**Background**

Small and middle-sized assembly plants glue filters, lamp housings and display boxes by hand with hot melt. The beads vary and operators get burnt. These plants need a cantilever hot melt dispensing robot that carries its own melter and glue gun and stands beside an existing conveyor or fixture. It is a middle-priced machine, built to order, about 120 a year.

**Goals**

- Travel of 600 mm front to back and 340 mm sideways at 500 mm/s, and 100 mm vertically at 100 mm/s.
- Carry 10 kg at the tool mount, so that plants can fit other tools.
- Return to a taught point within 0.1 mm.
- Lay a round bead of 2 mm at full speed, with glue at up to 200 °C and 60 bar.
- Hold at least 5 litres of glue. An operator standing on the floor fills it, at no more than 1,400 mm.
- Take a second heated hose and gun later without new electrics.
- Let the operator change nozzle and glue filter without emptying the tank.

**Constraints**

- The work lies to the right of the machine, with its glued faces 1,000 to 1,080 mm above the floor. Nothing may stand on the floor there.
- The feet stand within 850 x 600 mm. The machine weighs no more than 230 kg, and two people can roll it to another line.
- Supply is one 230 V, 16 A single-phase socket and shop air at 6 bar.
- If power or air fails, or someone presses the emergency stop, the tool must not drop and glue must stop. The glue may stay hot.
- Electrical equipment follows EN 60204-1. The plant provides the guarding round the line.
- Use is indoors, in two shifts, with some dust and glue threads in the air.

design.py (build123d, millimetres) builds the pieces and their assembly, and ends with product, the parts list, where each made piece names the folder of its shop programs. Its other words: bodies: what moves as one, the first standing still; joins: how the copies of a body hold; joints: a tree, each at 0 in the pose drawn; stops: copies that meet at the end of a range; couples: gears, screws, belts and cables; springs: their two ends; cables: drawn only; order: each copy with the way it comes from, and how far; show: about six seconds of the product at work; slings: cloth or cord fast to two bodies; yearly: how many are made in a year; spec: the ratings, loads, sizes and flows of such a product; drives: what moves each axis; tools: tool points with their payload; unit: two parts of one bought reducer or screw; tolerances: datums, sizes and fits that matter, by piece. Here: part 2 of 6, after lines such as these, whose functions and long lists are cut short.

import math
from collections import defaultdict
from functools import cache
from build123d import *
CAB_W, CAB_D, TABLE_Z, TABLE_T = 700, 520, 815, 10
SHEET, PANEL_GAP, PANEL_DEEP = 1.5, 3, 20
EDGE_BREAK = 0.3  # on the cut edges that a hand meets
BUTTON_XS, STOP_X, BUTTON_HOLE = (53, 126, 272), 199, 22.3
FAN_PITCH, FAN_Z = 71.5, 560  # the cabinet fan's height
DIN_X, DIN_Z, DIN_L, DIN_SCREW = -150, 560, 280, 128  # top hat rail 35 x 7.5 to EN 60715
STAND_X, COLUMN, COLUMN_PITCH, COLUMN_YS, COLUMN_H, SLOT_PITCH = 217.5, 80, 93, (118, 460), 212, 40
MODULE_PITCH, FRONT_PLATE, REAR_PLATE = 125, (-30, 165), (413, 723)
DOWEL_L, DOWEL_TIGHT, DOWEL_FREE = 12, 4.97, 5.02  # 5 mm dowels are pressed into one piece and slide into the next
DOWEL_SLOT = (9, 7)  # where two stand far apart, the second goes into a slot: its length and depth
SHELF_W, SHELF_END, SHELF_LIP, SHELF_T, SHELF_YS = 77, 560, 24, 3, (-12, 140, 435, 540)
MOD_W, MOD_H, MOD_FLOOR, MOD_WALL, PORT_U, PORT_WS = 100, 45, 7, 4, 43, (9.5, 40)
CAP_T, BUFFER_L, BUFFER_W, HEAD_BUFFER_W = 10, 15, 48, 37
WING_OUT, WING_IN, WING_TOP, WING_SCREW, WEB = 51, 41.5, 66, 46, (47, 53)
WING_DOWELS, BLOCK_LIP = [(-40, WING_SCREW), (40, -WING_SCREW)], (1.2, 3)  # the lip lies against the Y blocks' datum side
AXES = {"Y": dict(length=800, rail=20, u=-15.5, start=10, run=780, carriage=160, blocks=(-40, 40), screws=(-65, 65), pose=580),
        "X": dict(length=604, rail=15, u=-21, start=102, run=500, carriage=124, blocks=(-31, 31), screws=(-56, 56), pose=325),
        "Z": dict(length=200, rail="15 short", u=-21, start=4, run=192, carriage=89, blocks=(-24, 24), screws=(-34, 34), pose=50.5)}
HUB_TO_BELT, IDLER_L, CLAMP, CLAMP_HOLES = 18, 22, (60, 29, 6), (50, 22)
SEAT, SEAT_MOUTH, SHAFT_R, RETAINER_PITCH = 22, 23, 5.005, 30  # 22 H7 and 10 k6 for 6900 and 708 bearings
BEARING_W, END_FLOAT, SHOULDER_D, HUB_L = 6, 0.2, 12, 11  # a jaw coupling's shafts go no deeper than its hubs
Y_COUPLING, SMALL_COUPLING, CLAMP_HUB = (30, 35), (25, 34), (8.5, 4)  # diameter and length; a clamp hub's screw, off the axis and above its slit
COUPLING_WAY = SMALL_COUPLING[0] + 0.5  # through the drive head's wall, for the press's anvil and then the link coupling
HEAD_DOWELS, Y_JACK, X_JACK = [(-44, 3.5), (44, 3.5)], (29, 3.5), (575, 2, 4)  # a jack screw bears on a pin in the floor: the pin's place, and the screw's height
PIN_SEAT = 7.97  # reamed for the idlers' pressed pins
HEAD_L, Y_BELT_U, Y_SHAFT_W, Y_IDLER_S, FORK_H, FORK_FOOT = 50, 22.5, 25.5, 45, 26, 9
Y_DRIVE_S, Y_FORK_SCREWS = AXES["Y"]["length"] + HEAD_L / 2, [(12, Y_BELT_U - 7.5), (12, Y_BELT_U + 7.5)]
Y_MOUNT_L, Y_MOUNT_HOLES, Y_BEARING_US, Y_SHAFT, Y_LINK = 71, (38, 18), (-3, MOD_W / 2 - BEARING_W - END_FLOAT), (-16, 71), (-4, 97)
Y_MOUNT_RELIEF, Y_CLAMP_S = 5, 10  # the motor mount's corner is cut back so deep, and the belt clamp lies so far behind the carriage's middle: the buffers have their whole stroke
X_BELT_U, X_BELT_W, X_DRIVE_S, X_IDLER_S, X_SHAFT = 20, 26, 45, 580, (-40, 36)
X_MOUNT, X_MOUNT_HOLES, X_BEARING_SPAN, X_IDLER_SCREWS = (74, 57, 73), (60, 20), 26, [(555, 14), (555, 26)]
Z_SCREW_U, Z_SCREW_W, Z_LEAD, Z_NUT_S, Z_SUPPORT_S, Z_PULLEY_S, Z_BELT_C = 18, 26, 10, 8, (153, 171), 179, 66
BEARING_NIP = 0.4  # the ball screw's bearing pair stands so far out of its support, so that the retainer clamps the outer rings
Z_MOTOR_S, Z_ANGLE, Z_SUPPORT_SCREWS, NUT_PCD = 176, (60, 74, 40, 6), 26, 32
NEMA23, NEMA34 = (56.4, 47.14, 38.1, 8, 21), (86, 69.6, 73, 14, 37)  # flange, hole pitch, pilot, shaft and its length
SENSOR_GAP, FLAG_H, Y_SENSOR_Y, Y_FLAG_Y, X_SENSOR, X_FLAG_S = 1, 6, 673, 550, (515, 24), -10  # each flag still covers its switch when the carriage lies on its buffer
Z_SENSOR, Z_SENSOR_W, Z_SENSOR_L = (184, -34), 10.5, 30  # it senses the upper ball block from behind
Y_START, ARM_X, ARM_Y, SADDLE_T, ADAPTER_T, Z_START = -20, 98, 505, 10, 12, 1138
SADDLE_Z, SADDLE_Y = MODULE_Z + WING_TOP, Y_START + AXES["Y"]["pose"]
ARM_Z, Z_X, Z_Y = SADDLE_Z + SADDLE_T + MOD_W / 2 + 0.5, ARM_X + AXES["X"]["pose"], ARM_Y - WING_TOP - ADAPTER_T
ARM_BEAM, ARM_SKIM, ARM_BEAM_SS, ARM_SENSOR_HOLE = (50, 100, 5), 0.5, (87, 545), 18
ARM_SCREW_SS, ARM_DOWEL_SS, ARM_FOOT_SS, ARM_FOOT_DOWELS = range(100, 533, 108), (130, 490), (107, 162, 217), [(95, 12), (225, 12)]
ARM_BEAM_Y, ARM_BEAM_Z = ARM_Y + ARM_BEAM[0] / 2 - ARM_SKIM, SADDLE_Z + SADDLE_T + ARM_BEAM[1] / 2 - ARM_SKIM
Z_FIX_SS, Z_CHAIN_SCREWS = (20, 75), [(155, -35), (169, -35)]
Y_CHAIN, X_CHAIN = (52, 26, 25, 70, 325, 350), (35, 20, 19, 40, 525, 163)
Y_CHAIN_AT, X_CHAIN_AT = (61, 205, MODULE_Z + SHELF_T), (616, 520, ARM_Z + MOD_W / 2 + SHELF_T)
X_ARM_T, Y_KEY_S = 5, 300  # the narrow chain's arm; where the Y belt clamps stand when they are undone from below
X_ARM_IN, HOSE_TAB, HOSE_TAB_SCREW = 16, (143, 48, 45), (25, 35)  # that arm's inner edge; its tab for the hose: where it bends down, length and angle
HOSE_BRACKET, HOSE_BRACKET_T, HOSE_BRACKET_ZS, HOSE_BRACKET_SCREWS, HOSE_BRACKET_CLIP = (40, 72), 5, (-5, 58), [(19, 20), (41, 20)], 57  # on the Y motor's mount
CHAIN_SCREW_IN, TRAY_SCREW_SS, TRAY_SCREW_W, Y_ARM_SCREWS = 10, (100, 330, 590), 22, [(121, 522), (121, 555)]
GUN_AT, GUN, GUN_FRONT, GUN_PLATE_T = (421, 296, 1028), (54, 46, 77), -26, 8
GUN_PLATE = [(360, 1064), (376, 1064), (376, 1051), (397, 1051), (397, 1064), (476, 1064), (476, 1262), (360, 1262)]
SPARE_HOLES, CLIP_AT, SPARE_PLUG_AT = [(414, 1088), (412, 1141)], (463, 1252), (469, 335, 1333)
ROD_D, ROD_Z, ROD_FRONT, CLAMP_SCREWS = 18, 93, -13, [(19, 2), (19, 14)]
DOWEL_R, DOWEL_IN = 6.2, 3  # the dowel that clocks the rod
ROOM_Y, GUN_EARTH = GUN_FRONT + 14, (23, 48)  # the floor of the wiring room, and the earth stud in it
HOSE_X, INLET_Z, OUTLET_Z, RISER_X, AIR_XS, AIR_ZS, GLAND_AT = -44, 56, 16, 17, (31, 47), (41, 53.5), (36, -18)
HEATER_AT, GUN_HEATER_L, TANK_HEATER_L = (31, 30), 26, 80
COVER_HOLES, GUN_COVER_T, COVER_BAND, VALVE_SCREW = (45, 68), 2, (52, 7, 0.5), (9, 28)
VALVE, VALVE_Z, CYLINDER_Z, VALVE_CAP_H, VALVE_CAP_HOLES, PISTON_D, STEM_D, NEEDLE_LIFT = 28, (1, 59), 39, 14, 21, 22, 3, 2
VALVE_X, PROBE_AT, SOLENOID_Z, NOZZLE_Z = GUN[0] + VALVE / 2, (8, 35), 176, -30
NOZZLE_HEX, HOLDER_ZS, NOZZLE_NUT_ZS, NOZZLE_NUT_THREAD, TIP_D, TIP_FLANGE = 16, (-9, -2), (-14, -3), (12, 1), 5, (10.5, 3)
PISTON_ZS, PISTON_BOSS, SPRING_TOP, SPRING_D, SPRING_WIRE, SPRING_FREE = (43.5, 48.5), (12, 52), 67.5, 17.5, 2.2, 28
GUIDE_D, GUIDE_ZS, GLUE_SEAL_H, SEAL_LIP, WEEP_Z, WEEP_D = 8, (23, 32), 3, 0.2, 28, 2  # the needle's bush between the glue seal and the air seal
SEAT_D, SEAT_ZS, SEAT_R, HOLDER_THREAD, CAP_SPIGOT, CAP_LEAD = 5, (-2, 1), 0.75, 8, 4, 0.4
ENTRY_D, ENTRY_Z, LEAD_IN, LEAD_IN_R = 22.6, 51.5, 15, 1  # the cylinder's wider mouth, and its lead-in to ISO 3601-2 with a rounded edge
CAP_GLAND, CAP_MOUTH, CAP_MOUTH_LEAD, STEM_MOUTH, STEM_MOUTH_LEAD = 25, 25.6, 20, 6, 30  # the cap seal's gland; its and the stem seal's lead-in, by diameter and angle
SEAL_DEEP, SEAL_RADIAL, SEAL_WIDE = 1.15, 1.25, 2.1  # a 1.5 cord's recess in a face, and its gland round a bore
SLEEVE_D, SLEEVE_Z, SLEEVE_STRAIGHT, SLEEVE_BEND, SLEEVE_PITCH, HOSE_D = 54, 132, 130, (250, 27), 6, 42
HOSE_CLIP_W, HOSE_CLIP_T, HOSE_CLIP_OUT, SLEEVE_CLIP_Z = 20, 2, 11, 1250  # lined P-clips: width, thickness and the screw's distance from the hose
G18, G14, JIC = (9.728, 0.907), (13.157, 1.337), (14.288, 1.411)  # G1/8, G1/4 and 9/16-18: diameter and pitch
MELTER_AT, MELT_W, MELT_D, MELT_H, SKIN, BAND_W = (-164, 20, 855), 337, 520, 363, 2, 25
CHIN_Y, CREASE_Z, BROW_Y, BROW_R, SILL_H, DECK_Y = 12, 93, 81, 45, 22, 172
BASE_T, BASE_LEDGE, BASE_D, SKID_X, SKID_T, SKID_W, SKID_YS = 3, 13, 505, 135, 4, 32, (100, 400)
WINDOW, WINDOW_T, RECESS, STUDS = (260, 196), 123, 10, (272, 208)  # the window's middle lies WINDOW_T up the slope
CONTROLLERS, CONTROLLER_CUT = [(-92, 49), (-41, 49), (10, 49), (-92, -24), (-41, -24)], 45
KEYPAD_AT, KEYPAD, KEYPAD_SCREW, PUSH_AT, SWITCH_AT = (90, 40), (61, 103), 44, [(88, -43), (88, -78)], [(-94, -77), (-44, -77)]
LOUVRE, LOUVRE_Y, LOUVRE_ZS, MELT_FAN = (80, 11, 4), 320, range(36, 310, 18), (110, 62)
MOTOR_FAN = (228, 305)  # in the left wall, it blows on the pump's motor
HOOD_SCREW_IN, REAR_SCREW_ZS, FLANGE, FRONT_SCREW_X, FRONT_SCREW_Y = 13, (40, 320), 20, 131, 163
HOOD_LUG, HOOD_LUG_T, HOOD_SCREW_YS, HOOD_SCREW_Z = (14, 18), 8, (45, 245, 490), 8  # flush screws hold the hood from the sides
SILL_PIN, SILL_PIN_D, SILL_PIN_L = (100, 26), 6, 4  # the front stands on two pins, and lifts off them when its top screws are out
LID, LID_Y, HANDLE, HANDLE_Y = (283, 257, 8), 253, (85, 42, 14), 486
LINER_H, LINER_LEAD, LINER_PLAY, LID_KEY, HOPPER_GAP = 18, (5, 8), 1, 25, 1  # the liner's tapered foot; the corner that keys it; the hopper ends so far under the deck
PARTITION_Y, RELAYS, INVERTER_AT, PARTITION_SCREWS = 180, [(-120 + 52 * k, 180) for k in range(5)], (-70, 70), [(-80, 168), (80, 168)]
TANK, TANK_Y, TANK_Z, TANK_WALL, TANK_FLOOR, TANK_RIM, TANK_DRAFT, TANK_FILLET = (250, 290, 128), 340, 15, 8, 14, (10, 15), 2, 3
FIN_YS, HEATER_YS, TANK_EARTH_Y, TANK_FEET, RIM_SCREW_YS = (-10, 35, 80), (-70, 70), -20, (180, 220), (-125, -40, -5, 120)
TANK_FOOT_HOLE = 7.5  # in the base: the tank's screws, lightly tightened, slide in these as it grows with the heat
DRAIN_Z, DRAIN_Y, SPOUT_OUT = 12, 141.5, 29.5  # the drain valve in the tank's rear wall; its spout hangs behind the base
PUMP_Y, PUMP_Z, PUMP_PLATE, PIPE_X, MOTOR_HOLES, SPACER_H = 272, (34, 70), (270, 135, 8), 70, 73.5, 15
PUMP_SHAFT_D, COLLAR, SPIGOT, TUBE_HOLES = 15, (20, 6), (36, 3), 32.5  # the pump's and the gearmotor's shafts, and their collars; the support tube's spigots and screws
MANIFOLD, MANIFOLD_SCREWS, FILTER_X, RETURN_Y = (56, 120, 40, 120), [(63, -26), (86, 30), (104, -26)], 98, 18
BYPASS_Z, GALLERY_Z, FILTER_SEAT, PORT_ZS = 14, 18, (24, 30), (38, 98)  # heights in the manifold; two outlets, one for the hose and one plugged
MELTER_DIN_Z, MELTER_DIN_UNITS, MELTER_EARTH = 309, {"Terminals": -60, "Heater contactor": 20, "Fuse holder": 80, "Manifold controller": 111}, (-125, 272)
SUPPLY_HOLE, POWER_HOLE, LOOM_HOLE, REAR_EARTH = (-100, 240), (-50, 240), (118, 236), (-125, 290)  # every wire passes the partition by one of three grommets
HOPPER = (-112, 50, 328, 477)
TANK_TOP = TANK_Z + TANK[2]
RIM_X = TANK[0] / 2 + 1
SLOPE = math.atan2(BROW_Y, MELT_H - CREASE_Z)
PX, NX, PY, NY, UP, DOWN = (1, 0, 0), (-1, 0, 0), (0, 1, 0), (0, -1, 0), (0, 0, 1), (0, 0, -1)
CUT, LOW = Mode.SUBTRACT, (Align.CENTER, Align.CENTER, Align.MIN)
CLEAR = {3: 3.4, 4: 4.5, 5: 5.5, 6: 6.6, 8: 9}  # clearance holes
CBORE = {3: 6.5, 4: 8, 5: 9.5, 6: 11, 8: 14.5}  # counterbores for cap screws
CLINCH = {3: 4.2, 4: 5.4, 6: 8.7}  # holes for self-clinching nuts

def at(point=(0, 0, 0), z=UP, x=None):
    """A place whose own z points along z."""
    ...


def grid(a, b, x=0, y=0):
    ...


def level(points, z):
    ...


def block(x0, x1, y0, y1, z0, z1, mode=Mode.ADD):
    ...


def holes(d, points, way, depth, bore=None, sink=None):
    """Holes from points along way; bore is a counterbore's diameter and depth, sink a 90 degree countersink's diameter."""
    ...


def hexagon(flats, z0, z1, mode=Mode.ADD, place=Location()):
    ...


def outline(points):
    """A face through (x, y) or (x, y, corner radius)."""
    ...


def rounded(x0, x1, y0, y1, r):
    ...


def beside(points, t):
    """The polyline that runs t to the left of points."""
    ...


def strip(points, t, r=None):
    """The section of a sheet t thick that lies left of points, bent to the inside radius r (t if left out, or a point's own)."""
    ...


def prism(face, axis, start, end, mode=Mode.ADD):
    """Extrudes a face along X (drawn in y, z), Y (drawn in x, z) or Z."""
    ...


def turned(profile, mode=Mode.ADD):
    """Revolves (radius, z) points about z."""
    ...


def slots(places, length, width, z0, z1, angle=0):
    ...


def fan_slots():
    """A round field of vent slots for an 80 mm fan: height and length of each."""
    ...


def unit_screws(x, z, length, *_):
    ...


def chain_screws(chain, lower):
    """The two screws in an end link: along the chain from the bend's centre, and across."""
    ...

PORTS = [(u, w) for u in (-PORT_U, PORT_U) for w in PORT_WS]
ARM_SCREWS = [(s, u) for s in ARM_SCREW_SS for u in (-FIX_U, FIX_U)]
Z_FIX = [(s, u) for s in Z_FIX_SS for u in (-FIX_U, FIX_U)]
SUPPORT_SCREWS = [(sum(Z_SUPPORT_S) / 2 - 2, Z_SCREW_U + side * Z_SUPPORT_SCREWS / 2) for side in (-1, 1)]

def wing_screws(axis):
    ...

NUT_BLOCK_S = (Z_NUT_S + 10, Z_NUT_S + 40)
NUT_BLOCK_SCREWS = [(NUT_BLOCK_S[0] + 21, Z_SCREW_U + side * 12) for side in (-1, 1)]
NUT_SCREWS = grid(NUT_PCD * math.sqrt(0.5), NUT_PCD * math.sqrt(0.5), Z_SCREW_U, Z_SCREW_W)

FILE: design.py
def make_idler_fork():  # its jack screw slides it on the floor to tighten the Y belt
    half, gap = IDLER_L / 2 + 4, IDLER_L / 2 + 0.1
    with BuildPart() as fork:
        prism(rounded(3, Y_IDLER_S + 9, -half, half, 2), "Z", 0, FORK_H)
        prism(rounded(Y_IDLER_S - 21, Y_IDLER_S + 20, -gap, gap, 5.5), "Z", 0, FORK_H, CUT)
        block(0, Y_IDLER_S - 25, -half, half, FORK_FOOT, FORK_H, CUT)
        slots([(s, u - Y_BELT_U) for s, u in Y_FORK_SCREWS], 11, CLEAR[5], 0, FORK_H)
        holes(PIN_SEAT, [(Y_IDLER_S, half, Y_SHAFT_W - MOD_FLOOR)], NY, 2 * half, sink=8.8)
        holes(4, [(3, 0, Y_JACK[1])], PX, Y_IDLER_S - 24, bore=(CLEAR[4], 8))
    return fork.part


def make_idler_plate():  # its jack screw slides it on the floor to tighten the X belt
    t, jack = X_BELT_W - IDLER_L / 2 - MOD_FLOOR, X_JACK[1] - X_BELT_U
    with BuildPart() as plate:
        prism(outline([(-33, -12, 2), (0, -12, 3), (0, jack - 4, 1), (12, jack - 4, 1), (12, 12, 2), (-33, 12, 2)]), "Z", 0, t)
        slots([(s - X_IDLER_S, u - X_BELT_U) for s, u in X_IDLER_SCREWS], 9.5, 5.5, 0, t)
        holes(6, [(0, 0, t)], DOWN, t)
        holes(4, [(12, jack, X_JACK[2])], NX, 12)
    return plate.part


def make_drive_head():
    """Behind each Y body: pockets for pulley and coupling, and two seats for 6900 bearings bored in line."""
    half, s = MOD_W / 2, HEAD_L / 2
    with BuildPart() as head:
        block(-s, s, -half, half, 0, MOD_H)
        prism(rounded(-s - 10, s - 4, Y_BEARING_US[0] + BEARING_W, 36, 6.5), "Z", 4, MOD_H, CUT)
        prism(rounded(-s + 6, s - 6, -39.5, -4.5, 6.5), "Z", 10, MOD_H, CUT)
        holes(SEAT, [(0, half, Y_SHAFT_W)], NY, half - Y_BEARING_US[0], sink=SEAT_MOUTH)
        holes(18.5, [(0, -half, Y_SHAFT_W)], PY, half, bore=(COUPLING_WAY, half / 2), sink=COUPLING_WAY + 1)
        holes(CLEAR[4], [(s, u, w) for u, w in PORTS], NX, HEAD_L)
        holes(5, [(x, half, w) for x, w in grid(*Y_MOUNT_HOLES, 0, Y_SHAFT_W)], NY, 11)
        holes(3, [(side * RETAINER_PITCH / 2, half, Y_SHAFT_W) for side in (-1, 1)], NY, 7)
        holes(4, [(-s, -5, HEAD_BUFFER_W)], PX, 8)
        holes(2.97, [(-s, u, w) for u, w in HEAD_DOWELS], PX, 7)
    return head.part


Y_SET_US = (Y_SHAFT[1] - HUB_L / 2, Y_SHAFT[1] + Y_COUPLING[1] - 1.5 * HUB_L)  # the motor couplings' set screws
X_SET_WS = (X_SHAFT[0] + HUB_L / 2, X_SHAFT[0] - SMALL_COUPLING[1] + 1.5 * HUB_L)


def make_y_motor_mount():  # z = 0 is the face on the drive head
    side, pitch, pilot = NEMA34[:3]
    with BuildPart() as mount:
        prism(rounded(-side / 2, side / 2, -side / 2, side / 2, 6), "Z", 0, Y_MOUNT_L)
        prism(rounded(-side, -HEAD_L / 2, -side, Y_SHAFT_W - MOD_H, 6.5), "Z", 0, Y_MOUNT_RELIEF, CUT)  # the carriage's wing and the saddle pass here
        holes(60, [(0, 0, Y_MOUNT_L)], DOWN, Y_MOUNT_L - 8, bore=(pilot + 0.1, 3), sink=pilot + 1)
        holes(18.5, [(0, 0, 0)], UP, 8)
        holes(CLEAR[5], level(grid(*Y_MOUNT_HOLES), 0), UP, 8)
        holes(6, level(grid(pitch, pitch), Y_MOUNT_L), DOWN, 15)
        holes(9, [(0, -side / 2, u - MOD_W / 2) for u in Y_SET_US], PY, side / 2)
        holes(6, [(side / 2, -w, z) for z, w in HOSE_BRACKET_SCREWS], NX, 14)
    return mount.part


def make_hose_bracket():
    """On the Y motor mount's rear face at y = 0, with z = 0 at the motor's axis; it holds the hose's fixed end."""
    (width, reach), (z0, z1) = HOSE_BRACKET, HOSE_BRACKET_ZS
    with BuildPart() as bracket:
        prism(strip([(reach, z1), (0, z1), (0, z0)], HOSE_BRACKET_T), "X", -width / 2, width / 2)
        holes(CLEAR[6], [(HOSE_BRACKET_U - u, 0, w) for u, w in HOSE_BRACKET_SCREWS], PY, HOSE_BRACKET_T)
        holes(6, [(0, HOSE_BRACKET_CLIP, z1)], DOWN, HOSE_BRACKET_T)
    return bracket.part


HOSE_BRACKET_U, X_MOUNT_GRIP = sum(u for u, _ in HOSE_BRACKET_SCREWS) / 2, 48.5


def make_x_motor_mount():  # z = 0 is the face on the arm
    length, width, height = X_MOUNT
    with BuildPart() as mount:
        prism(rounded(-length / 2, length / 2, -width / 2, width / 2, 3), "Z", 0, height)
        holes(18.5, [(0, 0, 0)], UP, height, bore=(SEAT, X_BEARING_SPAN), sink=SEAT_MOUTH)
        holes(32, [(0, 0, height)], DOWN, height - X_BEARING_SPAN - 2, bore=(NEMA23[2] + 0.1, 2.5), sink=NEMA23[2] + 1)
        holes(CLEAR[5], level(grid(*X_MOUNT_HOLES), height), DOWN, height, bore=(CBORE[5], height - X_MOUNT_GRIP))
        holes(4, level(grid(NEMA23[1], NEMA23[1]), height), DOWN, 11)
        holes(7, [(-length / 2, 0, -w) for w in X_SET_WS], PX, length / 2)
    return mount.part


def shaft(span, bearings, flats):
    """Along z: a 12 mm middle whose shoulders stop the two bearings on their journals, ends that slip through them, and flats toward +y for set screws."""
    (z0, z1), (a, b), end, middle = span, bearings, 4.99, SHOULDER_D / 2 - 0.01
    turned([(0, z0), (end - 0.5, z0), (end, z0 + 0.5), (end, a - 0.3), (SHAFT_R, a), (SHAFT_R, a + BEARING_W), (middle, a + BEARING_W), (middle, b), (SHAFT_R, b), (SHAFT_R, b + BEARING_W),
            (end, b + BEARING_W + 0.3), (end, z1 - 0.5), (end - 0.5, z1), (0, z1)])
    for z in flats:
        block(-6, 6, flat_height(z, bearings), 7, z - 4, z + 4, CUT)


def flat_height(z, bearings):
    return 5.3 if bearings[0] < z < bearings[1] else 4.3


Y_HUB_U, X_HUB_W, X_BEARING_WS = Y_BELT_U - HUB_TO_BELT, X_BELT_W - HUB_TO_BELT, (-X_BEARING_SPAN, -BEARING_W - END_FLOAT)


def make_y_drive_shaft():
    with BuildPart() as spindle:
        shaft(Y_SHAFT, Y_BEARING_US, (Y_HUB_U + 4, Y_SET_US[0]))
    return spindle.part


def make_y_link_shaft():
    with BuildPart() as spindle:
        shaft(Y_LINK, Y_BEARING_US, (Y_HUB_U + 4,))
    return spindle.part


def make_x_drive_shaft():
    with BuildPart() as spindle:
        shaft(X_SHAFT, X_BEARING_WS, (X_SET_WS[0], X_HUB_W + 4))
    return spindle.part


def make_sleeve(d, bore, length):
    with BuildPart() as sleeve:
        Cylinder(d / 2, length, align=LOW)
        Hole(bore / 2)
    return sleeve.part


def make_nut_block():
    with BuildPart() as hanger:
        block(*NUT_BLOCK_S, Z_SCREW_U - 19, Z_SCREW_U + 19, MOD_FLOOR + 3, WEB[0])
        holes(24.05, [(NUT_BLOCK_S[0], Z_SCREW_U, Z_SCREW_W)], PX, 30, sink=25)
        holes(4, [(NUT_BLOCK_S[0], u, w) for u, w in NUT_SCREWS], PX, 14)
        holes(5, level(NUT_BLOCK_SCREWS, WEB[0]), DOWN, 9)
    return hanger.part


RETAINER_SCREWS = [(Z_SCREW_U + side * RETAINER_PITCH / 2, Z_SCREW_W) for side in (-1, 1)]


def make_screw_support():  # holds the pair of 708 angular contact bearings
    top = Z_SUPPORT_S[1] - BEARING_NIP
    with BuildPart() as support:
        block(Z_SUPPORT_S[0], top, Z_SCREW_U - 19.5, Z_SCREW_U + 19.5, MOD_FLOOR, Z_SCREW_W + 15)
        holes(18.5, [(top, Z_SCREW_U, Z_SCREW_W)], NX, 20, bore=(SEAT, 14 - BEARING_NIP), sink=SEAT_MOUTH)
        holes(5, level(SUPPORT_SCREWS, MOD_FLOOR), UP, 10)
        holes(3, [(top, u, w) for u, w in RETAINER_SCREWS], NX, 7)
    return support.part


def make_bearing_retainer():
    with BuildPart() as retainer:
        prism(rounded(-19.5, 19.5, -14, 14, 4), "Z", 0, 2)
        holes(18.5, [(0, 0, 0)], UP, 2)
        holes(CLEAR[3], [(u - Z_SCREW_U, 0, 0) for u, _ in RETAINER_SCREWS], UP, 2)
    return retainer.part


Z_MOTOR_W = Z_SCREW_W - Z_BELT_C
GUARD_SCREW_W = -40


def make_z_motor_bracket():  # in the Z module's coordinates; its wide holes let the motor slide to tighten the belt
    width, reach, leg, t = Z_ANGLE
    top = Z_MOTOR_S + t
    with BuildPart() as bracket:
        prism(outline([(top, 0), (top - leg, 0), (top - leg, -t), (Z_MOTOR_S, -t), (Z_MOTOR_S, -reach), (top, -reach)]), "Y", Z_SCREW_U - width / 2, Z_SCREW_U + width / 2)
        holes(CLEAR[5], level(SUPPORT_SCREWS, 0), DOWN, t)
        holes(40, [(top, Z_SCREW_U, Z_MOTOR_W)], NX, t)
        holes(5.5, [(top, u, w) for u, w in grid(NEMA23[1], NEMA23[1], Z_SCREW_U, Z_MOTOR_W)], NX, t)
        for side, way in ((-1, PY), (1, NY)):
            holes(3, [(Z_MOTOR_S + t / 2, Z_SCREW_U + side * width / 2, GUARD_SCREW_W)], way, 7.5)
    return bracket.part


def make_belt_guard():  # z = 0 is its top, y = 0 the module's back
    half, reach, deep = Z_ANGLE[0] / 2 + SHEET, Z_ANGLE[1] + SHEET, 28
    with BuildPart() as guard:
        prism(strip([(-half, deep), (-half, 0), (half, 0), (half, deep)], SHEET), "Y", 0.5, reach - 3.5)
        prism(strip([(0.5, 0), (reach, 0), (reach, deep)], SHEET), "X", 3.5 - half, half - 3.5)
        holes(CLEAR[3], [(-half, -GUARD_SCREW_W, deep - 4)], PX, 2 * half)
    return guard.part


Y_WINGS = [(side * MODULE_PITCH / 2 + u, s) for side in (-1, 1) for s, u in wing_screws("Y")]
SADDLE_DOWELS = [(-MODULE_PITCH / 2 - u, s) for s, u in WING_DOWELS]


def make_saddle():  # joins the two Y carriages
    half, length = MODULE_PITCH / 2 + WING_OUT + 1.5, AXES["Y"]["carriage"] / 2
    with BuildPart() as saddle:
        prism(rounded(-half, half, -length, length, 3), "Z", 0, SADDLE_T)
        holes(CLEAR[5], level(Y_WINGS, SADDLE_T), DOWN, SADDLE_T, bore=(CBORE[5] - 0.5, 5))
        holes(DOWEL_FREE, level(SADDLE_DOWELS, SADDLE_T), DOWN, SADDLE_T)
        holes(8, [(ARM_X + s - STAND_X, ARM_BEAM_Y - SADDLE_Y, SADDLE_T) for s in ARM_FOOT_SS], DOWN, SADDLE_T)
        holes(DOWEL_TIGHT, [(ARM_X + s - STAND_X, ARM_BEAM_Y + y - SADDLE_Y, SADDLE_T) for s, y in ARM_FOOT_DOWELS], DOWN, SADDLE_T)
        holes(5, [(x - STAND_X, y - SADDLE_Y, SADDLE_T) for x, y in Y_ARM_SCREWS], DOWN, SADDLE_T)
        holes(6, [(0, Y_FLAG_Y - SADDLE_Y, SADDLE_T)], DOWN, SADDLE_T)
    return saddle.part


def make_arm_beam():
    """A closed box that takes the arm's twist, round its tube's axis; x = 0 at the arm's start. Holes in the far walls let screws and driver through."""
    y, z, wall, arm = ARM_BEAM[0] / 2, ARM_BEAM[1] / 2, ARM_BEAM[2], ARM_Z - ARM_BEAM_Z
    with BuildPart() as beam:
        block(*ARM_BEAM_SS, ARM_SKIM - y, y, ARM_SKIM - z, z)
        block(*ARM_BEAM_SS, wall - y, y - wall, wall - z, z - wall, CUT)
        chamfer([edge for end in beam.faces().filter_by(Axis.X) for edge in end.inner_wires()[0].edges()], EDGE_BREAK)  # the sawn ends are brushed inside
        holes(CLEAR[6], [(s, y, arm + u) for s, u in ARM_SCREWS], NY, 2 * y, bore=(12.5, wall), sink=12.5 + 2 * EDGE_BREAK)
        holes(DOWEL_FREE, [(ARM_DOWEL_SS[0], -y, arm)], PY, wall)
        with BuildSketch(Plane.XZ.offset(y)):
            with Locations((ARM_DOWEL_SS[1], arm)):
                SlotOverall(DOWEL_SLOT[0], DOWEL_FREE)
        extrude(amount=-wall, mode=CUT)
        holes(ARM_SENSOR_HOLE, [(X_SENSOR[0], y, arm + X_SENSOR[1])], NY, 2 * y, sink=ARM_SENSOR_HOLE + 2 * EDGE_BREAK)
        holes(CLEAR[8], [(s, 0, z) for s in ARM_FOOT_SS], DOWN, 2 * z, bore=(15, wall), sink=15 + 2 * EDGE_BREAK)
        holes(DOWEL_FREE, level(ARM_FOOT_DOWELS, -z), UP, wall)
    return beam.part


def make_z_adapter():  # in the X carriage's coordinates
    half = AXES["X"]["carriage"] / 2
    with BuildPart() as adapter:
        prism(rounded(-half, half, -WING_OUT - 1.5, WING_OUT + 1.5, 2), "Z", 0, ADAPTER_T)
        holes(CLEAR[5], level(wing_screws("X"), ADAPTER_T), DOWN, ADAPTER_T, bore=(CBORE[5] - 0.5, 6))
        holes(CLEAR[6], [(-u, Z_START + s - ARM_Z, 0) for s, u in Z_FIX], UP, ADAPTER_T, bore=(CBORE[6], 6.5))
        holes(DOWEL_FREE, level(WING_DOWELS + [(0, Z_START + s - ARM_Z) for s in Z_FIX_SS], 0), UP, ADAPTER_T)
    return adapter.part


def chain_top(chain, start):
    return start[2] + 2 * chain[3] + chain[1]


def make_y_chain_arm():
    """Stands on the saddle at z = 0 and reaches over the wide chain's end."""
    x, y, _ = Y_CHAIN_AT
    top = chain_top(Y_CHAIN, Y_CHAIN_AT) + SHELF_T - SADDLE_Z - SADDLE_T
    with BuildPart() as arm:
        prism(strip([(-31, top - SHELF_T), (31, top - SHELF_T), (31, 0), (72, 0)], SHELF_T), "Y", ARM_Y + 5 - y, ARM_Y + 62 - y)
        holes(CLEAR[5], [(u - x, v - y, 0) for u, v in Y_ARM_SCREWS], UP, SHELF_T)
        holes(CLEAR[4], [(u, -s, top) for s, u in chain_screws(Y_CHAIN, False)], DOWN, SHELF_T)
    return arm.part


def make_chain_tray():
    """On the arm's top face: x = 0 at the arm's start, y = 0 at its back."""
    rear = X_CHAIN_AT[1] + X_CHAIN[0] / 2 + 2 - ARM_Y
    with BuildPart() as tray:
        prism(rounded(-CAP_T, AXES["X"]["length"], -32, rear, 2), "Z", 0, SHELF_T)
        holes(CLEAR[3], [(s, -TRAY_SCREW_W, SHELF_T) for s in TRAY_SCREW_SS], DOWN, SHELF_T, sink=6.75)
        holes(CLEAR[4], [(X_CHAIN_AT[0] + s - ARM_X, X_CHAIN_AT[1] + u - ARM_Y, 0) for s, u in chain_screws(X_CHAIN, True)], UP, SHELF_T)
    return tray.part


HOSE_TAB_PLACE = Pos(0, HOSE_TAB[0], X_ARM_T) * Rot(-HOSE_TAB[2], 0, 0)  # on the tab's upper face, y down along it


def make_x_chain_arm():
    """On the Z module's back: z = 0 lies on the narrow chain's end, x = 0 is the module's middle. Its tab carries the hose."""
    top = chain_top(X_CHAIN, X_CHAIN_AT)
    with BuildPart() as arm:
        prism(strip([tuple((HOSE_TAB_PLACE * Pos(0, HOSE_TAB[1], 0)).position)[1:], (HOSE_TAB[0], X_ARM_T), (0, X_ARM_T), (0, -56)], X_ARM_T), "X", X_ARM_IN, MOD_W / 2)
        holes(CLEAR[4], [(-u, 0, Z_START + s - top) for s, u in Z_CHAIN_SCREWS], PY, X_ARM_T)
        holes(11, [(-Z_SENSOR[1], 0, Z_START + Z_SENSOR[0] - top)], PY, X_ARM_T)
        holes(CLEAR[4], [(X_CHAIN_AT[0] + s - Z_X, X_CHAIN_AT[1] + u - Z_Y, 0) for s, u in chain_screws(X_CHAIN, False)], UP, X_ARM_T)
        with Locations(HOSE_TAB_PLACE * Pos(*HOSE_TAB_SCREW, -X_ARM_T)):
            Cylinder(3, X_ARM_T, align=LOW, mode=CUT)
    return arm.part


# ---------------------------------------------------------------- gun

GUN_PLATE_Y = Z_Y - WING_TOP
GUN_PLATE_SCREWS = [(Z_X - u, Z_START + AXES["Z"]["pose"] + s) for s, u in wing_screws("Z")]
SLEEVE_CLIP_X = GUN_AT[0] + HOSE_X + SLEEVE_D / 2 + HOSE_CLIP_OUT
CLIP_SPACER_L = GUN_PLATE_Y - GUN_PLATE_T - GUN_AT[1] - SLEEVE_D / 2 - HOSE_CLIP_T


def make_gun_plate():
    """Round the gun's rod; y = 0 is its back."""
    x0, z0 = GUN_AT[0], GUN_AT[2] + ROD_Z
    front = lambda points: [(x - x0, -GUN_PLATE_T, z - z0) for x, z in points]
    with BuildPart() as plate:
        prism(outline([(x - x0, z - z0, 3.5 if k in (1, 4) else 2) for k, (x, z) in enumerate(GUN_PLATE)]), "Y", -GUN_PLATE_T, 0)
        holes(CLEAR[5], front(GUN_PLATE_SCREWS), PY, GUN_PLATE_T, sink=11.2)
        holes(4, front(SPARE_HOLES + [CLIP_AT]), PY, GUN_PLATE_T)
        holes(6, front([(SLEEVE_CLIP_X, SLEEVE_CLIP_Z)]), PY, GUN_PLATE_T)
        holes(CLEAR[6], [(0, 0, 0)], NY, GUN_PLATE_T, sink=13.5)
        holes(3, [(DOWEL_R, -GUN_PLATE_T, 0)], PY, DOWEL_IN + 1)
    return plate.part


ROD_L = GUN_PLATE_Y - GUN_PLATE_T - GUN_AT[1] - ROD_FRONT


def make_gun_rod():
    r = ROD_D / 2 - 0.03
    with BuildPart() as rod:
        turned([(0, 0), (r - 0.5, 0), (r, 0.5), (r, ROD_L - 1), (r - 1, ROD_L), (0, ROD_L)])
        holes(6, [(0, 0, 0)], UP, 14)
        holes(3, [(DOWEL_R, 0, 0)], UP, 6.5)
        block(-r, r, r - 1, r, ROD_L - 30, ROD_L - 12, CUT)
    return rod.part


CLAMP_Z, CLAMP_FOOT, CLAMP_TOP, CLAMP_YS = GUN[2], 6, ROD_Z + 16, (-4, 20)


def make_gun_clamp():
    with BuildPart() as clamp:
        prism(outline([(-14, CLAMP_Z), (23.5, CLAMP_Z), (23.5, CLAMP_Z + CLAMP_FOOT), (14, CLAMP_Z + CLAMP_FOOT), (14, CLAMP_TOP), (-14, CLAMP_TOP)]), "Y", *CLAMP_YS)
        holes(ROD_D, [(0, CLAMP_YS[1], ROD_Z)], NY, CLAMP_YS[1] - CLAMP_YS[0], sink=ROD_D + 1)
        holes(6, [(0, sum(CLAMP_YS) / 2, CLAMP_TOP)], DOWN, CLAMP_TOP - ROD_Z)
        holes(CLEAR[4], level(CLAMP_SCREWS, CLAMP_Z), UP, CLAMP_FOOT)
    return clamp.part


GUN_COVER_SCREWS = grid(*COVER_HOLES, GUN[0] / 2, GUN[2] / 2)
GUN_PORTS = [(GUN[0], 0, z) for z in (OUTLET_Z, *AIR_ZS)]

def make_gun_block():
    """Glue runs from the inlet down the riser and out to the valve; two air ways pass beside it."""
    w, d, h = GUN
    with BuildPart() as gun:
        block(0, w, GUN_FRONT, GUN_FRONT + d, 0, h)
        prism(rounded(10, w - 9, 18, h - 9, 4.5), "Y", GUN_FRONT, ROOM_Y, CUT)  # the wiring room
        holes(6.5, [(0, 0, INLET_Z)], PX, RISER_X + 8, bore=(G14[0], 15))
        holes(6.5, [(RISER_X, 0, 0)], UP, INLET_Z + 8, bore=(8, 12))
        holes(5.2, [(0, 0, OUTLET_Z)], PX, w - 12, bore=(G18[0], 12.8))
        holes(3.5, [GUN_PORTS[0]], NX, 14, bore=(7, SEAL_DEEP))
        for x, z, port in zip(AIR_XS, AIR_ZS, GUN_PORTS[1:]):
            holes(3.5, [(x, 0, h)], DOWN, h - z + 2, bore=(G18[0], 11))
            holes(3.2, [port], NX, w - x + 1, bore=(7, SEAL_DEEP))
        holes(8.1, [(HEATER_AT[0], ROOM_Y, HEATER_AT[1])], PY, GUN_HEATER_L + 3, bore=(10, 12))
        holes(10, [(*GLAND_AT, h)], DOWN, 10)
        holes(4, [(GUN_EARTH[0], ROOM_Y, GUN_EARTH[1])], PY, 7.5)
        holes(3, [(x, GUN_FRONT, z) for x, z in GUN_COVER_SCREWS], PY, 8)
        holes(4, level(CLAMP_SCREWS, h), DOWN, 9.5)
        holes(4, [(w, y, VALVE_SCREW[1]) for y in (-VALVE_SCREW[0], VALVE_SCREW[0])], NX, 11)
    return gun.part


def make_gun_cover():
    length, width, deep = COVER_BAND
    with BuildPart() as cover:
        prism(rounded(0, GUN[0], 0, GUN[2], 1), "Y", -GUN_COVER_T, 0)
        for z in sorted({z for _, z in GUN_COVER_SCREWS}):
            prism(rounded((GUN[0] - length) / 2, (GUN[0] + length) / 2, z - width / 2, z + width / 2, 2.5), "Y", -GUN_COVER_T, deep - GUN_COVER_T, CUT)
        holes(CLEAR[3], [(x, 0, z) for x, z in GUN_COVER_SCREWS], NY, GUN_COVER_T)
    return cover.part


def lead_length(mouth, bore, angle):
    return (mouth - bore) / 2 / math.tan(math.radians(angle))


LEAD_IN_Z, CAP_GLAND_Z = ENTRY_Z - lead_length(ENTRY_D, PISTON_D, LEAD_IN), VALVE_Z[1] - lead_length(CAP_MOUTH, CAP_GLAND, CAP_MOUTH_LEAD)
CAP_SPIGOT_D, STEM_GLAND = ENTRY_D - 0.06, STEM_D + 2 * SEAL_RADIAL


def make_valve_body():
    """Round the needle's axis: the air cylinder on top. The piston's seal passes the upper air port free, and a cone below it leads the seal into the bore.
    Air seal, bush, glue seal and seat holder go in from below, and a weep hole vents the bush."""
    half, (z0, z1) = VALVE / 2, VALVE_Z
    with BuildPart() as body:
        block(-half, half, -half, half, z0, z1)
        turned([(0, CYLINDER_Z), (PISTON_D / 2, CYLINDER_Z), (PISTON_D / 2, LEAD_IN_Z, LEAD_IN_R), (ENTRY_D / 2, ENTRY_Z), (ENTRY_D / 2, z1), (0, z1)], CUT)
        turned([(0, z1 - SEAL_WIDE), (CAP_GLAND / 2, z1 - SEAL_WIDE), (CAP_GLAND / 2, CAP_GLAND_Z, LEAD_IN_R), (CAP_MOUTH / 2, z1), (0, z1)], CUT)
        holes(STEM_D + 0.2, [(0, 0, z0)], UP, CYLINDER_Z - z0, bore=(STEM_GLAND, GUIDE_ZS[1] + SEAL_WIDE - z0))
        with Locations((0, 0, GUIDE_ZS[1])):
            Cone(STEM_MOUTH / 2, STEM_GLAND / 2, lead_length(STEM_MOUTH, STEM_GLAND, STEM_MOUTH_LEAD), align=LOW, mode=CUT)
        holes(GUIDE_D, [(0, 0, z0)], UP, GUIDE_ZS[1] - z0, bore=(8.7, OUTLET_Z + 3 - z0))
        holes(G18[0], [(0, 0, z0)], UP, HOLDER_THREAD + 4, bore=(13, SEAL_DEEP))
        holes(3.5, [(-half, 0, OUTLET_Z)], PX, half)
        holes(3.2, [(-half, 0, z) for z in AIR_ZS], PX, half)
        holes(WEEP_D, [(half, 0, WEEP_Z)], NX, half)
        holes(CLEAR[4], [(half, y, VALVE_SCREW[1]) for y in (-VALVE_SCREW[0], VALVE_SCREW[0])], NX, VALVE, bore=(7.5, 4.5))
        holes(3, level(grid(VALVE_CAP_HOLES, VALVE_CAP_HOLES), z1), DOWN, 9)
        holes(4, [(PROBE_AT[0], -half, PROBE_AT[1])], PY, 7)
    return body.part


def make_valve_cap():
    """Its spigot centres it in the cylinder's mouth, and goes into the seal by a 30 degree lead-in."""
    half, z0, r = VALVE / 2, VALVE_Z[1], CAP_SPIGOT_D / 2
    tip = z0 - CAP_SPIGOT
    with BuildPart() as cap:
        block(-half, half, -half, half, z0, z0 + VALVE_CAP_H)
        turned([(0, tip), (r - CAP_LEAD, tip), (r, tip + CAP_LEAD / math.tan(math.radians(30))), (r, z0), (0, z0)])
        holes(6, [(0, 0, tip)], UP, VALVE_CAP_H + CAP_SPIGOT, bore=(SPRING_D + 1, SPRING_TOP - tip))
        holes(CLEAR[3], level(grid(VALVE_CAP_HOLES, VALVE_CAP_HOLES), z0 + VALVE_CAP_H), DOWN, VALVE_CAP_H)
    return cap.part


STEM_SEAL_Z, PISTON_SEAL_Z, GLUE_SEAL_Z = GUIDE_ZS[1] + SEAL_WIDE / 2, sum(PISTON_ZS) / 2, GUIDE_ZS[0] - GLUE_SEAL_H


def needle_profile(stock=0):
    """Cone, stem, the collar on which the piston pushes, and the end that is pressed into it."""
    stem, end, seat, collar, top = STEM_D / 2 - 0.015 + stock, STEM_D / 2 + 0.01 + stock, SEAT_ZS[1], PISTON_ZS[0], PISTON_BOSS[1] - 0.5
    return [(SEAT_R - 0.4 + stock, seat - 0.4), (stem, seat + stem - stock - SEAT_R), (stem, collar - 2), (2.5, collar - 2), (2.5, collar), (end, collar), (end, top - 0.5), (end - 0.3, top)]


def make_needle(stock=0):
    """Its cone stands on the seat's edge; stock is left for grinding."""
    profile = needle_profile(stock)
    with BuildPart() as needle:
        turned([(0, profile[0][1]), *profile, (0, profile[-1][1])])
    return needle.part


def make_piston():  # it rides on its O-ring and leaves the guiding to the bush; its boss centres the spring and stops on the stroke screw
    r, root, (z0, z1), (boss, top) = PISTON_D / 2 - 0.08, PISTON_D / 2 - SEAL_RADIAL, PISTON_ZS, PISTON_BOSS
    groove = [(r, PISTON_SEAL_Z - SEAL_WIDE / 2), (root, PISTON_SEAL_Z - SEAL_WIDE / 2), (root, PISTON_SEAL_Z + SEAL_WIDE / 2), (r, PISTON_SEAL_Z + SEAL_WIDE / 2)]
    with BuildPart() as piston:
        turned([(STEM_D / 2, z0), (r - 0.4, z0), (r, z0 + 0.4), *groove, (r, z1 - 0.4), (r - 0.4, z1), (boss / 2, z1), (boss / 2, top - 0.5), (boss / 2 - 0.5, top), (STEM_D / 2, top)])
    return piston.part


def make_needle_bush():  # what passes either seal leaves by its cross hole and groove
    r, (z0, z1) = GUIDE_D / 2 - 0.015, GUIDE_ZS
    with BuildPart() as bush:
        turned([(STEM_D / 2, z0), (r, z0), (r, WEEP_Z - 1.5), (r - 1, WEEP_Z - 1.5), (r - 1, WEEP_Z + 1.5), (r, WEEP_Z + 1.5), (r, z1 - 0.4), (r - 0.4, z1), (STEM_D / 2, z1)])
        holes(WEEP_D, [(r, 0, WEEP_Z)], NX, 2 * r)
    return bush.part


def make_seat_holder():
    """It screws into the valve with G1/8 and stays there when the nozzle comes off; its nose keeps the glue seal in."""
    top, r, end, (z0, z1), nut = VALVE_Z[0], G18[0] / 2, VALVE_Z[0] + HOLDER_THREAD, HOLDER_ZS, NOZZLE_NUT_THREAD[0] / 2
    with BuildPart() as holder:
        turned([(0, z0), (nut - 0.6, z0), (nut, z0 + 0.6), (nut, z1 - 1.5), (nut - 0.8, z1 - 1.5), (nut - 0.8, z1), (9.5, z1), (9.5, top), (4, top), (4, top + 1.5), (r, top + 1.5), (r, end - 0.6), (r - 0.6, end),
                (3.5, end), (3.5, GLUE_SEAL_Z), (0, GLUE_SEAL_Z)])
        hexagon(NOZZLE_HEX, z0, GLUE_SEAL_Z, Mode.INTERSECT)
        holes(SEAT_D, [(0, 0, GLUE_SEAL_Z)], DOWN, GLUE_SEAL_Z - SEAT_ZS[0], bore=(SEAT_D + 0.2, GLUE_SEAL_Z - SEAT_ZS[1] - 1))
        holes(2, [(0, 0, z0)], UP, SEAT_ZS[0] - z0, bore=(7, SEAL_DEEP))
        holes(2.5, [(3.5, 0, OUTLET_Z)], NX, 7)
    return holder.part


def make_nozzle():
    """The nut draws its flange onto the seat holder."""
    top, r, (flange, t) = HOLDER_ZS[0], TIP_D / 2, TIP_FLANGE
    with BuildPart() as nozzle:
        turned([(0.5, NOZZLE_Z), (1.7, NOZZLE_Z), (r, NOZZLE_Z + 4), (r, top - t), (flange / 2, top - t), (flange / 2, top), (1, top), (1, NOZZLE_Z + 8), (0.5, NOZZLE_Z + 8)])
    return nozzle.part


def make_nozzle_nut():
    z0, z1 = NOZZLE_NUT_ZS
    with BuildPart() as nut:
        turned([(0, z0), (7.5, z0), (9.5, z0 + 1), (9.5, z1), (0, z1)])
        hexagon(NOZZLE_HEX, z0, z1, Mode.INTERSECT)
        holes(TIP_D + 0.1, [(0, 0, z1)], DOWN, z1 - z0, bore=(NOZZLE_NUT_THREAD[0], z1 - HOLDER_ZS[0] + TIP_FLANGE[1]))
    return nut.part


AIR_TUBE_ZS = (GUN[2] + 5, SOLENOID_Z - 5)


def make_air_pipe():
    return make_sleeve(6, 4, AIR_TUBE_ZS[1] - AIR_TUBE_ZS[0])


# ---------------------------------------------------------------- melter

HALF, INNER = MELT_W / 2, MELT_W / 2 - BAND_W
CHIN = lambda z: CHIN_Y * (1 - z / CREASE_Z)  # the front's y below the crease
PANEL = at((0, WINDOW_T * math.sin(SLOPE), CREASE_Z + WINDOW_T * math.cos(SLOPE)), (0, -math.cos(SLOPE), math.sin(SLOPE)), PX)  # the window's middle, z pointing out
SILL_PINS = [(side * SILL_PIN[0], SILL_PIN[1]) for side in (-1, 1)]
FRONT_SCREWS = [(side * FRONT_SCREW_X, FRONT_SCREW_Y) for side in (-1, 1)]
REAR_SCREWS = [(side * (HALF - HOOD_SCREW_IN), z) for side in (-1, 1) for z in REAR_SCREW_ZS]
SKID_H = MELTER_AT[2] - BASE_T - TABLE_Z
MANIFOLD_Z = TANK_TOP + PUMP_PLATE[2]
HOSE_OUT_ZS = [MANIFOLD_Z + z for z in PORT_ZS]
CORD_AT, SOCKET_XS, SOCKET_Z = (-125, 240), (80, 120), 315  # the supply gland and the two hose sockets in the rear panel


def make_melter_base():
    with BuildPart() as base:
        prism(rounded(-HALF, HALF + BASE_LEDGE, CHIN_Y - 1, BASE_D, 2), "Z", -BASE_T, 0)
        holes(TANK_FOOT_HOLE, level(grid(*TANK_FEET, 0, TANK_Y), 0), DOWN, BASE_T)
        holes(CLEAR[4], level(PARTITION_SCREWS, 0), DOWN, BASE_T)
        slots([(x, 102) for x in range(-90, 91, 15)], 110, 7, -BASE_T, 0, 90)
    return base.part


def make_hood_lug():
    """Welded on the base; x = 0 is the face that the wall lies on, and its slope leads the hood in."""
    w, h = HOOD_LUG
    with BuildPart() as lug:
        prism(outline([(0, 0), (0, h - 5), (-2, h), (-w, h), (-w, 0)]), "Y", -HOOD_LUG_T / 2, HOOD_LUG_T / 2)
        holes(3, [(0, 0, HOOD_SCREW_Z)], NX, w)
    return lug.part


def make_skid():
    """A channel along y; x = 0 is the outside of its web, and its foot takes two screws from inside the cabinet."""
    half = (SKID_YS[1] - SKID_YS[0]) / 2
    with BuildPart() as skid:
        prism(strip([(SKID_W, SKID_H), (0, SKID_H), (0, 0), (SKID_W, 0)], SKID_T), "Y", -half - 70, half + 70)
        prism(outline([(-half - 92, SKID_H - 2 * SKID_T), (-half - 96, 2 * SKID_T), (half + 96, 2 * SKID_T), (half + 92, SKID_H - 2 * SKID_T)]), "X", 0, SKID_T)
        holes(CLINCH[6], [(SKID_W / 2 + 3, y, 0) for y in (-half, half)], UP, SKID_T)
    return skid.part


def front_line(z0, y1):
    """The hood's outer profile from y1 on its top down to z0; the metal lies to its left."""
    return [(y1, MELT_H), (BROW_Y, MELT_H, BROW_R - SKIN), (0, CREASE_Z), (CHIN(z0), z0)]


def make_edge_band():
    with BuildPart() as band:
        prism(strip(front_line(0, MELT_D), SKIN), "X", -BAND_W / 2, BAND_W / 2)
    return band.part


def side_outline():
    top, brow, crease, chin = beside(front_line(0, MELT_D), SKIN)
    rear = MELT_D - 2 * SKIN
    return [(rear, top[1]), (*brow, BROW_R - SKIN), crease, (chin[0] + chin[1] * CHIN_Y / CREASE_Z, 0), (rear, 0)]


def open_to_hand(point):
    """On a side wall: the rear panel covers its flange, and the tool breaks its louvres' lips."""
    in_louvres = abs(point.Y - LOUVRE_Y) <= LOUVRE[0] / 2 and LOUVRE_ZS[0] - LOUVRE[1] < point.Z < LOUVRE_ZS[-1] + LOUVRE[1]
    return point.Y < MELT_D - 2 * SKIN + 0.1 and not in_louvres


def make_melter_side(side):
    """x = 0 is its outer face; side is 1 on the right."""
    (length, width, height), fan = LOUVRE, MELT_FAN if side > 0 else MOTOR_FAN
    with BuildPart() as wall:
        prism(outline(side_outline()), "X", -SKIN, 0)
        prism(strip([(0, MELT_D - 2 * FLANGE), (0, MELT_D), (-FLANGE, MELT_D)], SKIN), "Z", 25, MELT_H - 25)
        with BuildPart(mode=Mode.PRIVATE) as hood:  # one louvre, open downward
            with BuildSketch(Plane.YZ):
                Rectangle(length, width)
            with BuildSketch(Plane.YZ.offset(height)):
                with Locations((0, 0.01 - width / 2)):
                    Rectangle(length - 2 * height, 0.02)
            loft()
        for shift, mode in ((0, Mode.ADD), (-SKIN, CUT)):
            with Locations(*[(shift, LOUVRE_Y, z) for z in LOUVRE_ZS]):
                add(hood.part, mode=mode)
        with Locations(*[Location((height, LOUVRE_Y, z - width / 2), (0, 45, 0)) for z in LOUVRE_ZS]):  # the tool breaks each lip
            Box(0.8, length, 0.8, mode=CUT)
        with Locations(*[at((height, LOUVRE_Y + end * (length / 2 - height), z - width / 2), (-1, end, 0), (1, end, math.sqrt(2))) for z in LOUVRE_ZS for end in (-1, 1)]):  # and its flanks
            Box(0.5, 0.5, height * math.sqrt(2) - 0.5, align=LOW, mode=CUT)
        holes(CLEAR[3], [(0, y, HOOD_SCREW_Z) for y in HOOD_SCREW_YS], NX, SKIN, sink=6.75)
        holes(CLINCH[4], [(-HOOD_SCREW_IN, MELT_D, z) for z in REAR_SCREW_ZS], NY, SKIN)
        with BuildSketch(Plane.YZ):
            for v, run in fan_slots():
                with Locations(*[(y, z + v) for y, z in {MELT_FAN, fan}]):
                    SlotOverall(run, 6)
        extrude(amount=-SKIN, mode=CUT)
        holes(CLEAR[4], [(0, y, z) for y, z in grid(FAN_PITCH, FAN_PITCH, *fan)], NX, SKIN)
        if side < 0:
            mirror(about=Plane.YZ, mode=Mode.REPLACE)
    return wall.part


def make_melter_right_side():
    return make_melter_side(1)


def make_melter_left_side():
    return make_melter_side(-1)


def make_sill():
    with BuildPart() as sill:
        prism(strip([(40, SILL_H), (CHIN(SILL_H), SILL_H), (CHIN_Y, 0)], SKIN), "X", -INNER, INNER)
        holes(SILL_PIN_D + 1.5, level(SILL_PINS, SILL_H), DOWN, SKIN)
    return sill.part


MOUTH = (HOPPER[0] + SHEET, HOPPER[1] - SHEET, HOPPER[2] + SHEET, HOPPER[3] - SHEET)


def make_deck():
    x0, x1, y0, y1 = MOUTH
    with BuildPart() as deck:
        block(-INNER, INNER, DECK_Y, MELT_D, -SKIN, 0)
        prism(outline([(x0, y0, 2), (x1, y0, 2), (x1, y1 - LID_KEY), (x1 - LID_KEY, y1), (x0, y1, 2)]), "Z", -SKIN, 0, CUT)  # one corner is keyed, so the lid goes on one way only
        holes(32, [(FILTER_X, PUMP_Y, 0)], DOWN, SKIN)  # under the lid: the filter comes out through it
    return deck.part


def make_ledge():  # spot welded under the deck; the front's top edge lies on it
    with BuildPart() as ledge:
        prism(rounded(-INNER + 2, INNER - 2, DECK_Y - 20, DECK_Y + 18, 2), "Z", -SKIN, 0)
        holes(CLINCH[4], level(FRONT_SCREWS, 0), DOWN, SKIN)
    return ledge.part


def make_melter_front():
    with BuildPart() as front:
        prism(strip(front_line(SILL_H, DECK_Y - 1) + [(38, SILL_H)], SKIN), "X", 1.5 - INNER, INNER - 1.5)
        extrude(PANEL * rounded(-WINDOW[0] / 2, WINDOW[0] / 2, -WINDOW[1] / 2, WINDOW[1] / 2, 3), 2 * SKIN, both=True, mode=CUT)
        holes(CLEAR[4], level(FRONT_SCREWS, MELT_H), DOWN, SKIN)
    return front.part


def panel_outline():
    w, h = STUDS[0] / 2 + 5, STUDS[1] / 2 + 6
    return rounded(-w, w, -h, h, 3)


def make_window_frame():
    with BuildPart() as frame:
        prism(panel_outline(), "Z", -RECESS, 0)
        prism(rounded(-WINDOW[0] / 2, WINDOW[0] / 2, -WINDOW[1] / 2, WINDOW[1] / 2, 3), "Z", -RECESS, 0, CUT)
        holes(CLEAR[4], level(grid(*STUDS), 0), DOWN, RECESS)
    return frame.part


KEYPAD_SCREWS = [(KEYPAD_AT[0], KEYPAD_AT[1] + v) for v in (-KEYPAD_SCREW, KEYPAD_SCREW)]


def make_faceplate():
    with BuildPart() as plate:
        prism(panel_outline(), "Z", -SKIN, 0)
        with BuildSketch():
            with Locations(*CONTROLLERS):
                Rectangle(CONTROLLER_CUT, CONTROLLER_CUT)
            with Locations(KEYPAD_AT):
                Rectangle(KEYPAD[0] - 8, 2 * KEYPAD_SCREW - 14)
        extrude(amount=-SKIN, mode=CUT)
        holes(BUTTON_HOLE, level(PUSH_AT, 0), DOWN, SKIN)
        holes(20.2, level(SWITCH_AT, 0), DOWN, SKIN)
        holes(CLEAR[4], level(grid(*STUDS), 0), DOWN, SKIN)
        holes(CLINCH[3], level(KEYPAD_SCREWS, 0), DOWN, SKIN)
    return plate.part


def make_melter_rear():
    with BuildPart() as rear:
        prism(rounded(-HALF, HALF, 0, MELT_H, 2), "Y", 0, SKIN)
        holes(CLEAR[4], [(x, 0, z) for x, z in REAR_SCREWS], PY, SKIN)
        holes(HOSE_D + 10, [(FILTER_X, 0, z) for z in HOSE_OUT_ZS], PY, SKIN)
        holes(9, [(PIPE_X, 0, MANIFOLD_Z + BYPASS_Z)], PY, SKIN)  # a screwdriver sets the glue pressure through it, or lets it off
        holes(11, [(0, 0, TANK_Z + DRAIN_Z)], PY, SKIN)  # for the drain valve's key
        holes(25.3, [(CORD_AT[0], 0, CORD_AT[1])], PY, SKIN)
        holes(20.3, [(x, 0, SOCKET_Z) for x in SOCKET_XS], PY, SKIN)
    return rear.part


INVERTER, RELAY_PITCH = (120, 85, 95), 47.6
RELAY_SCREWS = [(x, z + v) for x, z in RELAYS for v in (-RELAY_PITCH / 2, RELAY_PITCH / 2)]
PARTITION_NUTS = [*RELAY_SCREWS, *unit_screws(*INVERTER_AT, *INVERTER), (-DIN_SCREW, MELTER_DIN_Z), (DIN_SCREW, MELTER_DIN_Z), MELTER_EARTH]


def make_partition():  # keeps the tank's heat from the electronics, and carries them
    with BuildPart() as wall:
        prism(strip([(-24, 0), (SKIN, 0), (SKIN, MELT_H - 8)], SKIN), "X", -INNER, INNER)
        holes(CLINCH[4], [(x, y - PARTITION_Y, 0) for x, y in PARTITION_SCREWS], UP, SKIN)
        holes(CLINCH[4], [(x, 0, z) for x, z in PARTITION_NUTS], PY, SKIN)
        holes(35, [(x, 0, z) for x, z in (SUPPLY_HOLE, POWER_HOLE, LOOM_HOLE)], PY, SKIN)
    return wall.part


def make_lid():
    """z = 0 is its top, and it hangs toward +z. Its four flanges slope at 45 degrees and meet in mitres."""
    w, d, h = LID
    drop, relief, slope = h - SHEET * math.sqrt(0.5), 1.5, math.sqrt(0.5)
    with BuildPart() as lid:
        for a, b, turn in ((w, d, 0), (d, w, 90), (w, d, 180), (d, w, 270)):
            x, y = a / 2 - drop, b / 2 - drop
            with BuildPart(mode=Mode.PRIVATE) as side:
                prism(strip([(0, 0), (x, 0), (a / 2, drop)], SHEET), "Y", relief - y, y - relief)
                flange = [(relief, relief - y), (drop / slope, 1.2 - b / 2), (drop / slope, b / 2 - 1.2), (relief, y - relief)]
                extrude(at((x, 0, 0), (-slope, 0, slope), (slope, 0, slope)) * outline(flange), SHEET, dir=(-slope, 0, slope))
            add(side.part.rotate(Axis.Z, turn))
        holes(CLEAR[6], [(x, LID_Y + d / 2 - HANDLE_Y, 0) for x in (-HANDLE[0] / 2, HANDLE[0] / 2)], UP, SHEET)
    return lid.part


def make_lid_liner():
    """A tray under the lid: its tapered foot finds the hopper, and a notch clears the keyed corner."""
    (lead, rise), relief = LINER_LEAD, LINER_LEAD[0] + 2.5
    w, d = (MOUTH[1] - MOUTH[0]) / 2 - LINER_PLAY, (MOUTH[3] - MOUTH[2]) / 2 - LINER_PLAY
    section = lambda half: strip([(-half, LINER_H), (-half, rise), (lead - half, 0), (half - lead, 0), (half, rise), (half, LINER_H)], SHEET)
    with BuildPart() as liner:
        prism(section(w), "Y", relief - d, d - relief)
        prism(section(d), "X", relief - w, w - relief)
        block(w - LID_KEY - 2, w, d - LID_KEY - 2, d, 0, LINER_H, CUT)
    return liner.part


HANDLE_BEND = 16


def make_handle():
    span, height, d = HANDLE
    with BuildPart() as handle:
        with BuildLine(Plane.XZ):
            FilletPolyline((-span / 2, 0), (-span / 2, height - d / 2), (span / 2, height - d / 2), (span / 2, 0), radius=HANDLE_BEND)
        with BuildSketch(Plane.XY):
            with Locations((-span / 2, 0)):
                Circle(d / 2)
        sweep()
        holes(6, [(x, 0, 0) for x in (-span / 2, span / 2)], UP, 12)
    return handle.part


def drafted(w, d, r, z0, z1, mode=Mode.ADD):
    """A rounded block w x d at z1 that narrows toward z0 by the casting's draft."""
    lean = (z1 - z0) * math.tan(math.radians(TANK_DRAFT))
    loft([Pos(0, 0, z) * rounded(k - w / 2, w / 2 - k, k - d / 2, d / 2 - k, r - k) for z, k in ((z0, lean), (z1, 0))], ruled=True, mode=mode)


RIM_SCREWS = [(x, y) for x in (-RIM_X, RIM_X) for y in RIM_SCREW_YS]


@cache
def tank_room():
    """Fins stand in from both long walls and leave a channel down the middle."""
    w, d, h = TANK
    with BuildPart() as room:
        drafted(w - 2 * TANK_WALL, d - 2 * TANK_WALL, 16, TANK_FLOOR, h + 5)
        walls = room.part.shell()
        for y in FIN_YS:
            for side in (-1, 1):
                sections = [(TANK_FLOOR - 1, 16, 5), (60, 19, 4), (h - 15, w / 2 - 6, 3)]
                loft([Pos(0, y, z) * rounded(*sorted((side * x, side * (w / 2 + 5))), -t, t, 2.5) for z, x, t in sections], ruled=True, mode=CUT)
        fillet([e for e in room.edges() if e.bounding_box().max.Z < h and walls.distance_to(e.position_at(0.5)) < 0.001], TANK_FILLET)
    return room.part


def tank_skin():
    """z = 0 is its underside."""
    w, d, h = TANK
    with BuildPart() as skin:
        drafted(w, d, 24, 0, h)
        drafted(w + 2 * TANK_RIM[0], d + 2 * TANK_RIM[0], 34, h - TANK_RIM[1], h)
        fillet(skin.faces().filter_by(Plane.XY).sort_by(Axis.Z)[1].inner_wires()[0].edges(), TANK_FILLET)
    return skin.part


def tank_side(z):
    return TANK[0] / 2 - (TANK[2] - z) * math.tan(math.radians(TANK_DRAFT))


HEATER_X = round(tank_side(TANK_FLOOR) + 0.05, 1)


def make_tank():
    with BuildPart() as tank:
        add(tank_skin())
        add(tank_room(), mode=CUT)
        holes(5, level(RIM_SCREWS, TANK[2]), DOWN, 12)
        holes(6, level(grid(*TANK_FEET), 0), UP, 11)
        for side, way in ((-1, PX), (1, NX)):
            holes(8.1, [(side * HEATER_X, y, TANK_FLOOR / 2) for y in HEATER_YS], way, TANK_HEATER_L + 3, bore=(10, 12))
        holes(G14[0], [(0, DRAIN_Y, DRAIN_Z)], NY, 19)  # it cuts into the floor, so that the tank runs empty
        for side, ys in ((-1, (-15, 15)), (1, (0, TANK_EARTH_Y))):  # overheat thermostat, sensor and earth stud, square to the wall
            holes(4, [(side * tank_side(TANK_FLOOR / 2), y, TANK_FLOOR / 2) for y in ys], (-side, 0, math.tan(math.radians(TANK_DRAFT))), 8)
    return tank.part


def make_pump_plate():  # round the pump's axis
    w, d, t = PUMP_PLATE
    with BuildPart() as plate:
        prism(rounded(-w / 2, w / 2, 50 - d, 50, 6), "Z", 0, t)
        holes(SPIGOT[0] + 0.2, [(0, 0, t)], DOWN, t)
        holes(CLEAR[5], level(grid(TUBE_HOLES, TUBE_HOLES), t), DOWN, t)
        holes(12.2, [(PIPE_X, 0, t)], DOWN, t)
        holes(9, [(PIPE_X, RETURN_Y, t)], DOWN, t)
        holes(6, level(grid(MOTOR_HOLES, MOTOR_HOLES), t), DOWN, t)
        holes(CLEAR[6], level(MANIFOLD_SCREWS, t), DOWN, t)
        holes(CLEAR[5], [(x, TANK_Y + y - PUMP_Y, t) for x, y in RIM_SCREWS if y < -30], DOWN, t)
    return plate.part
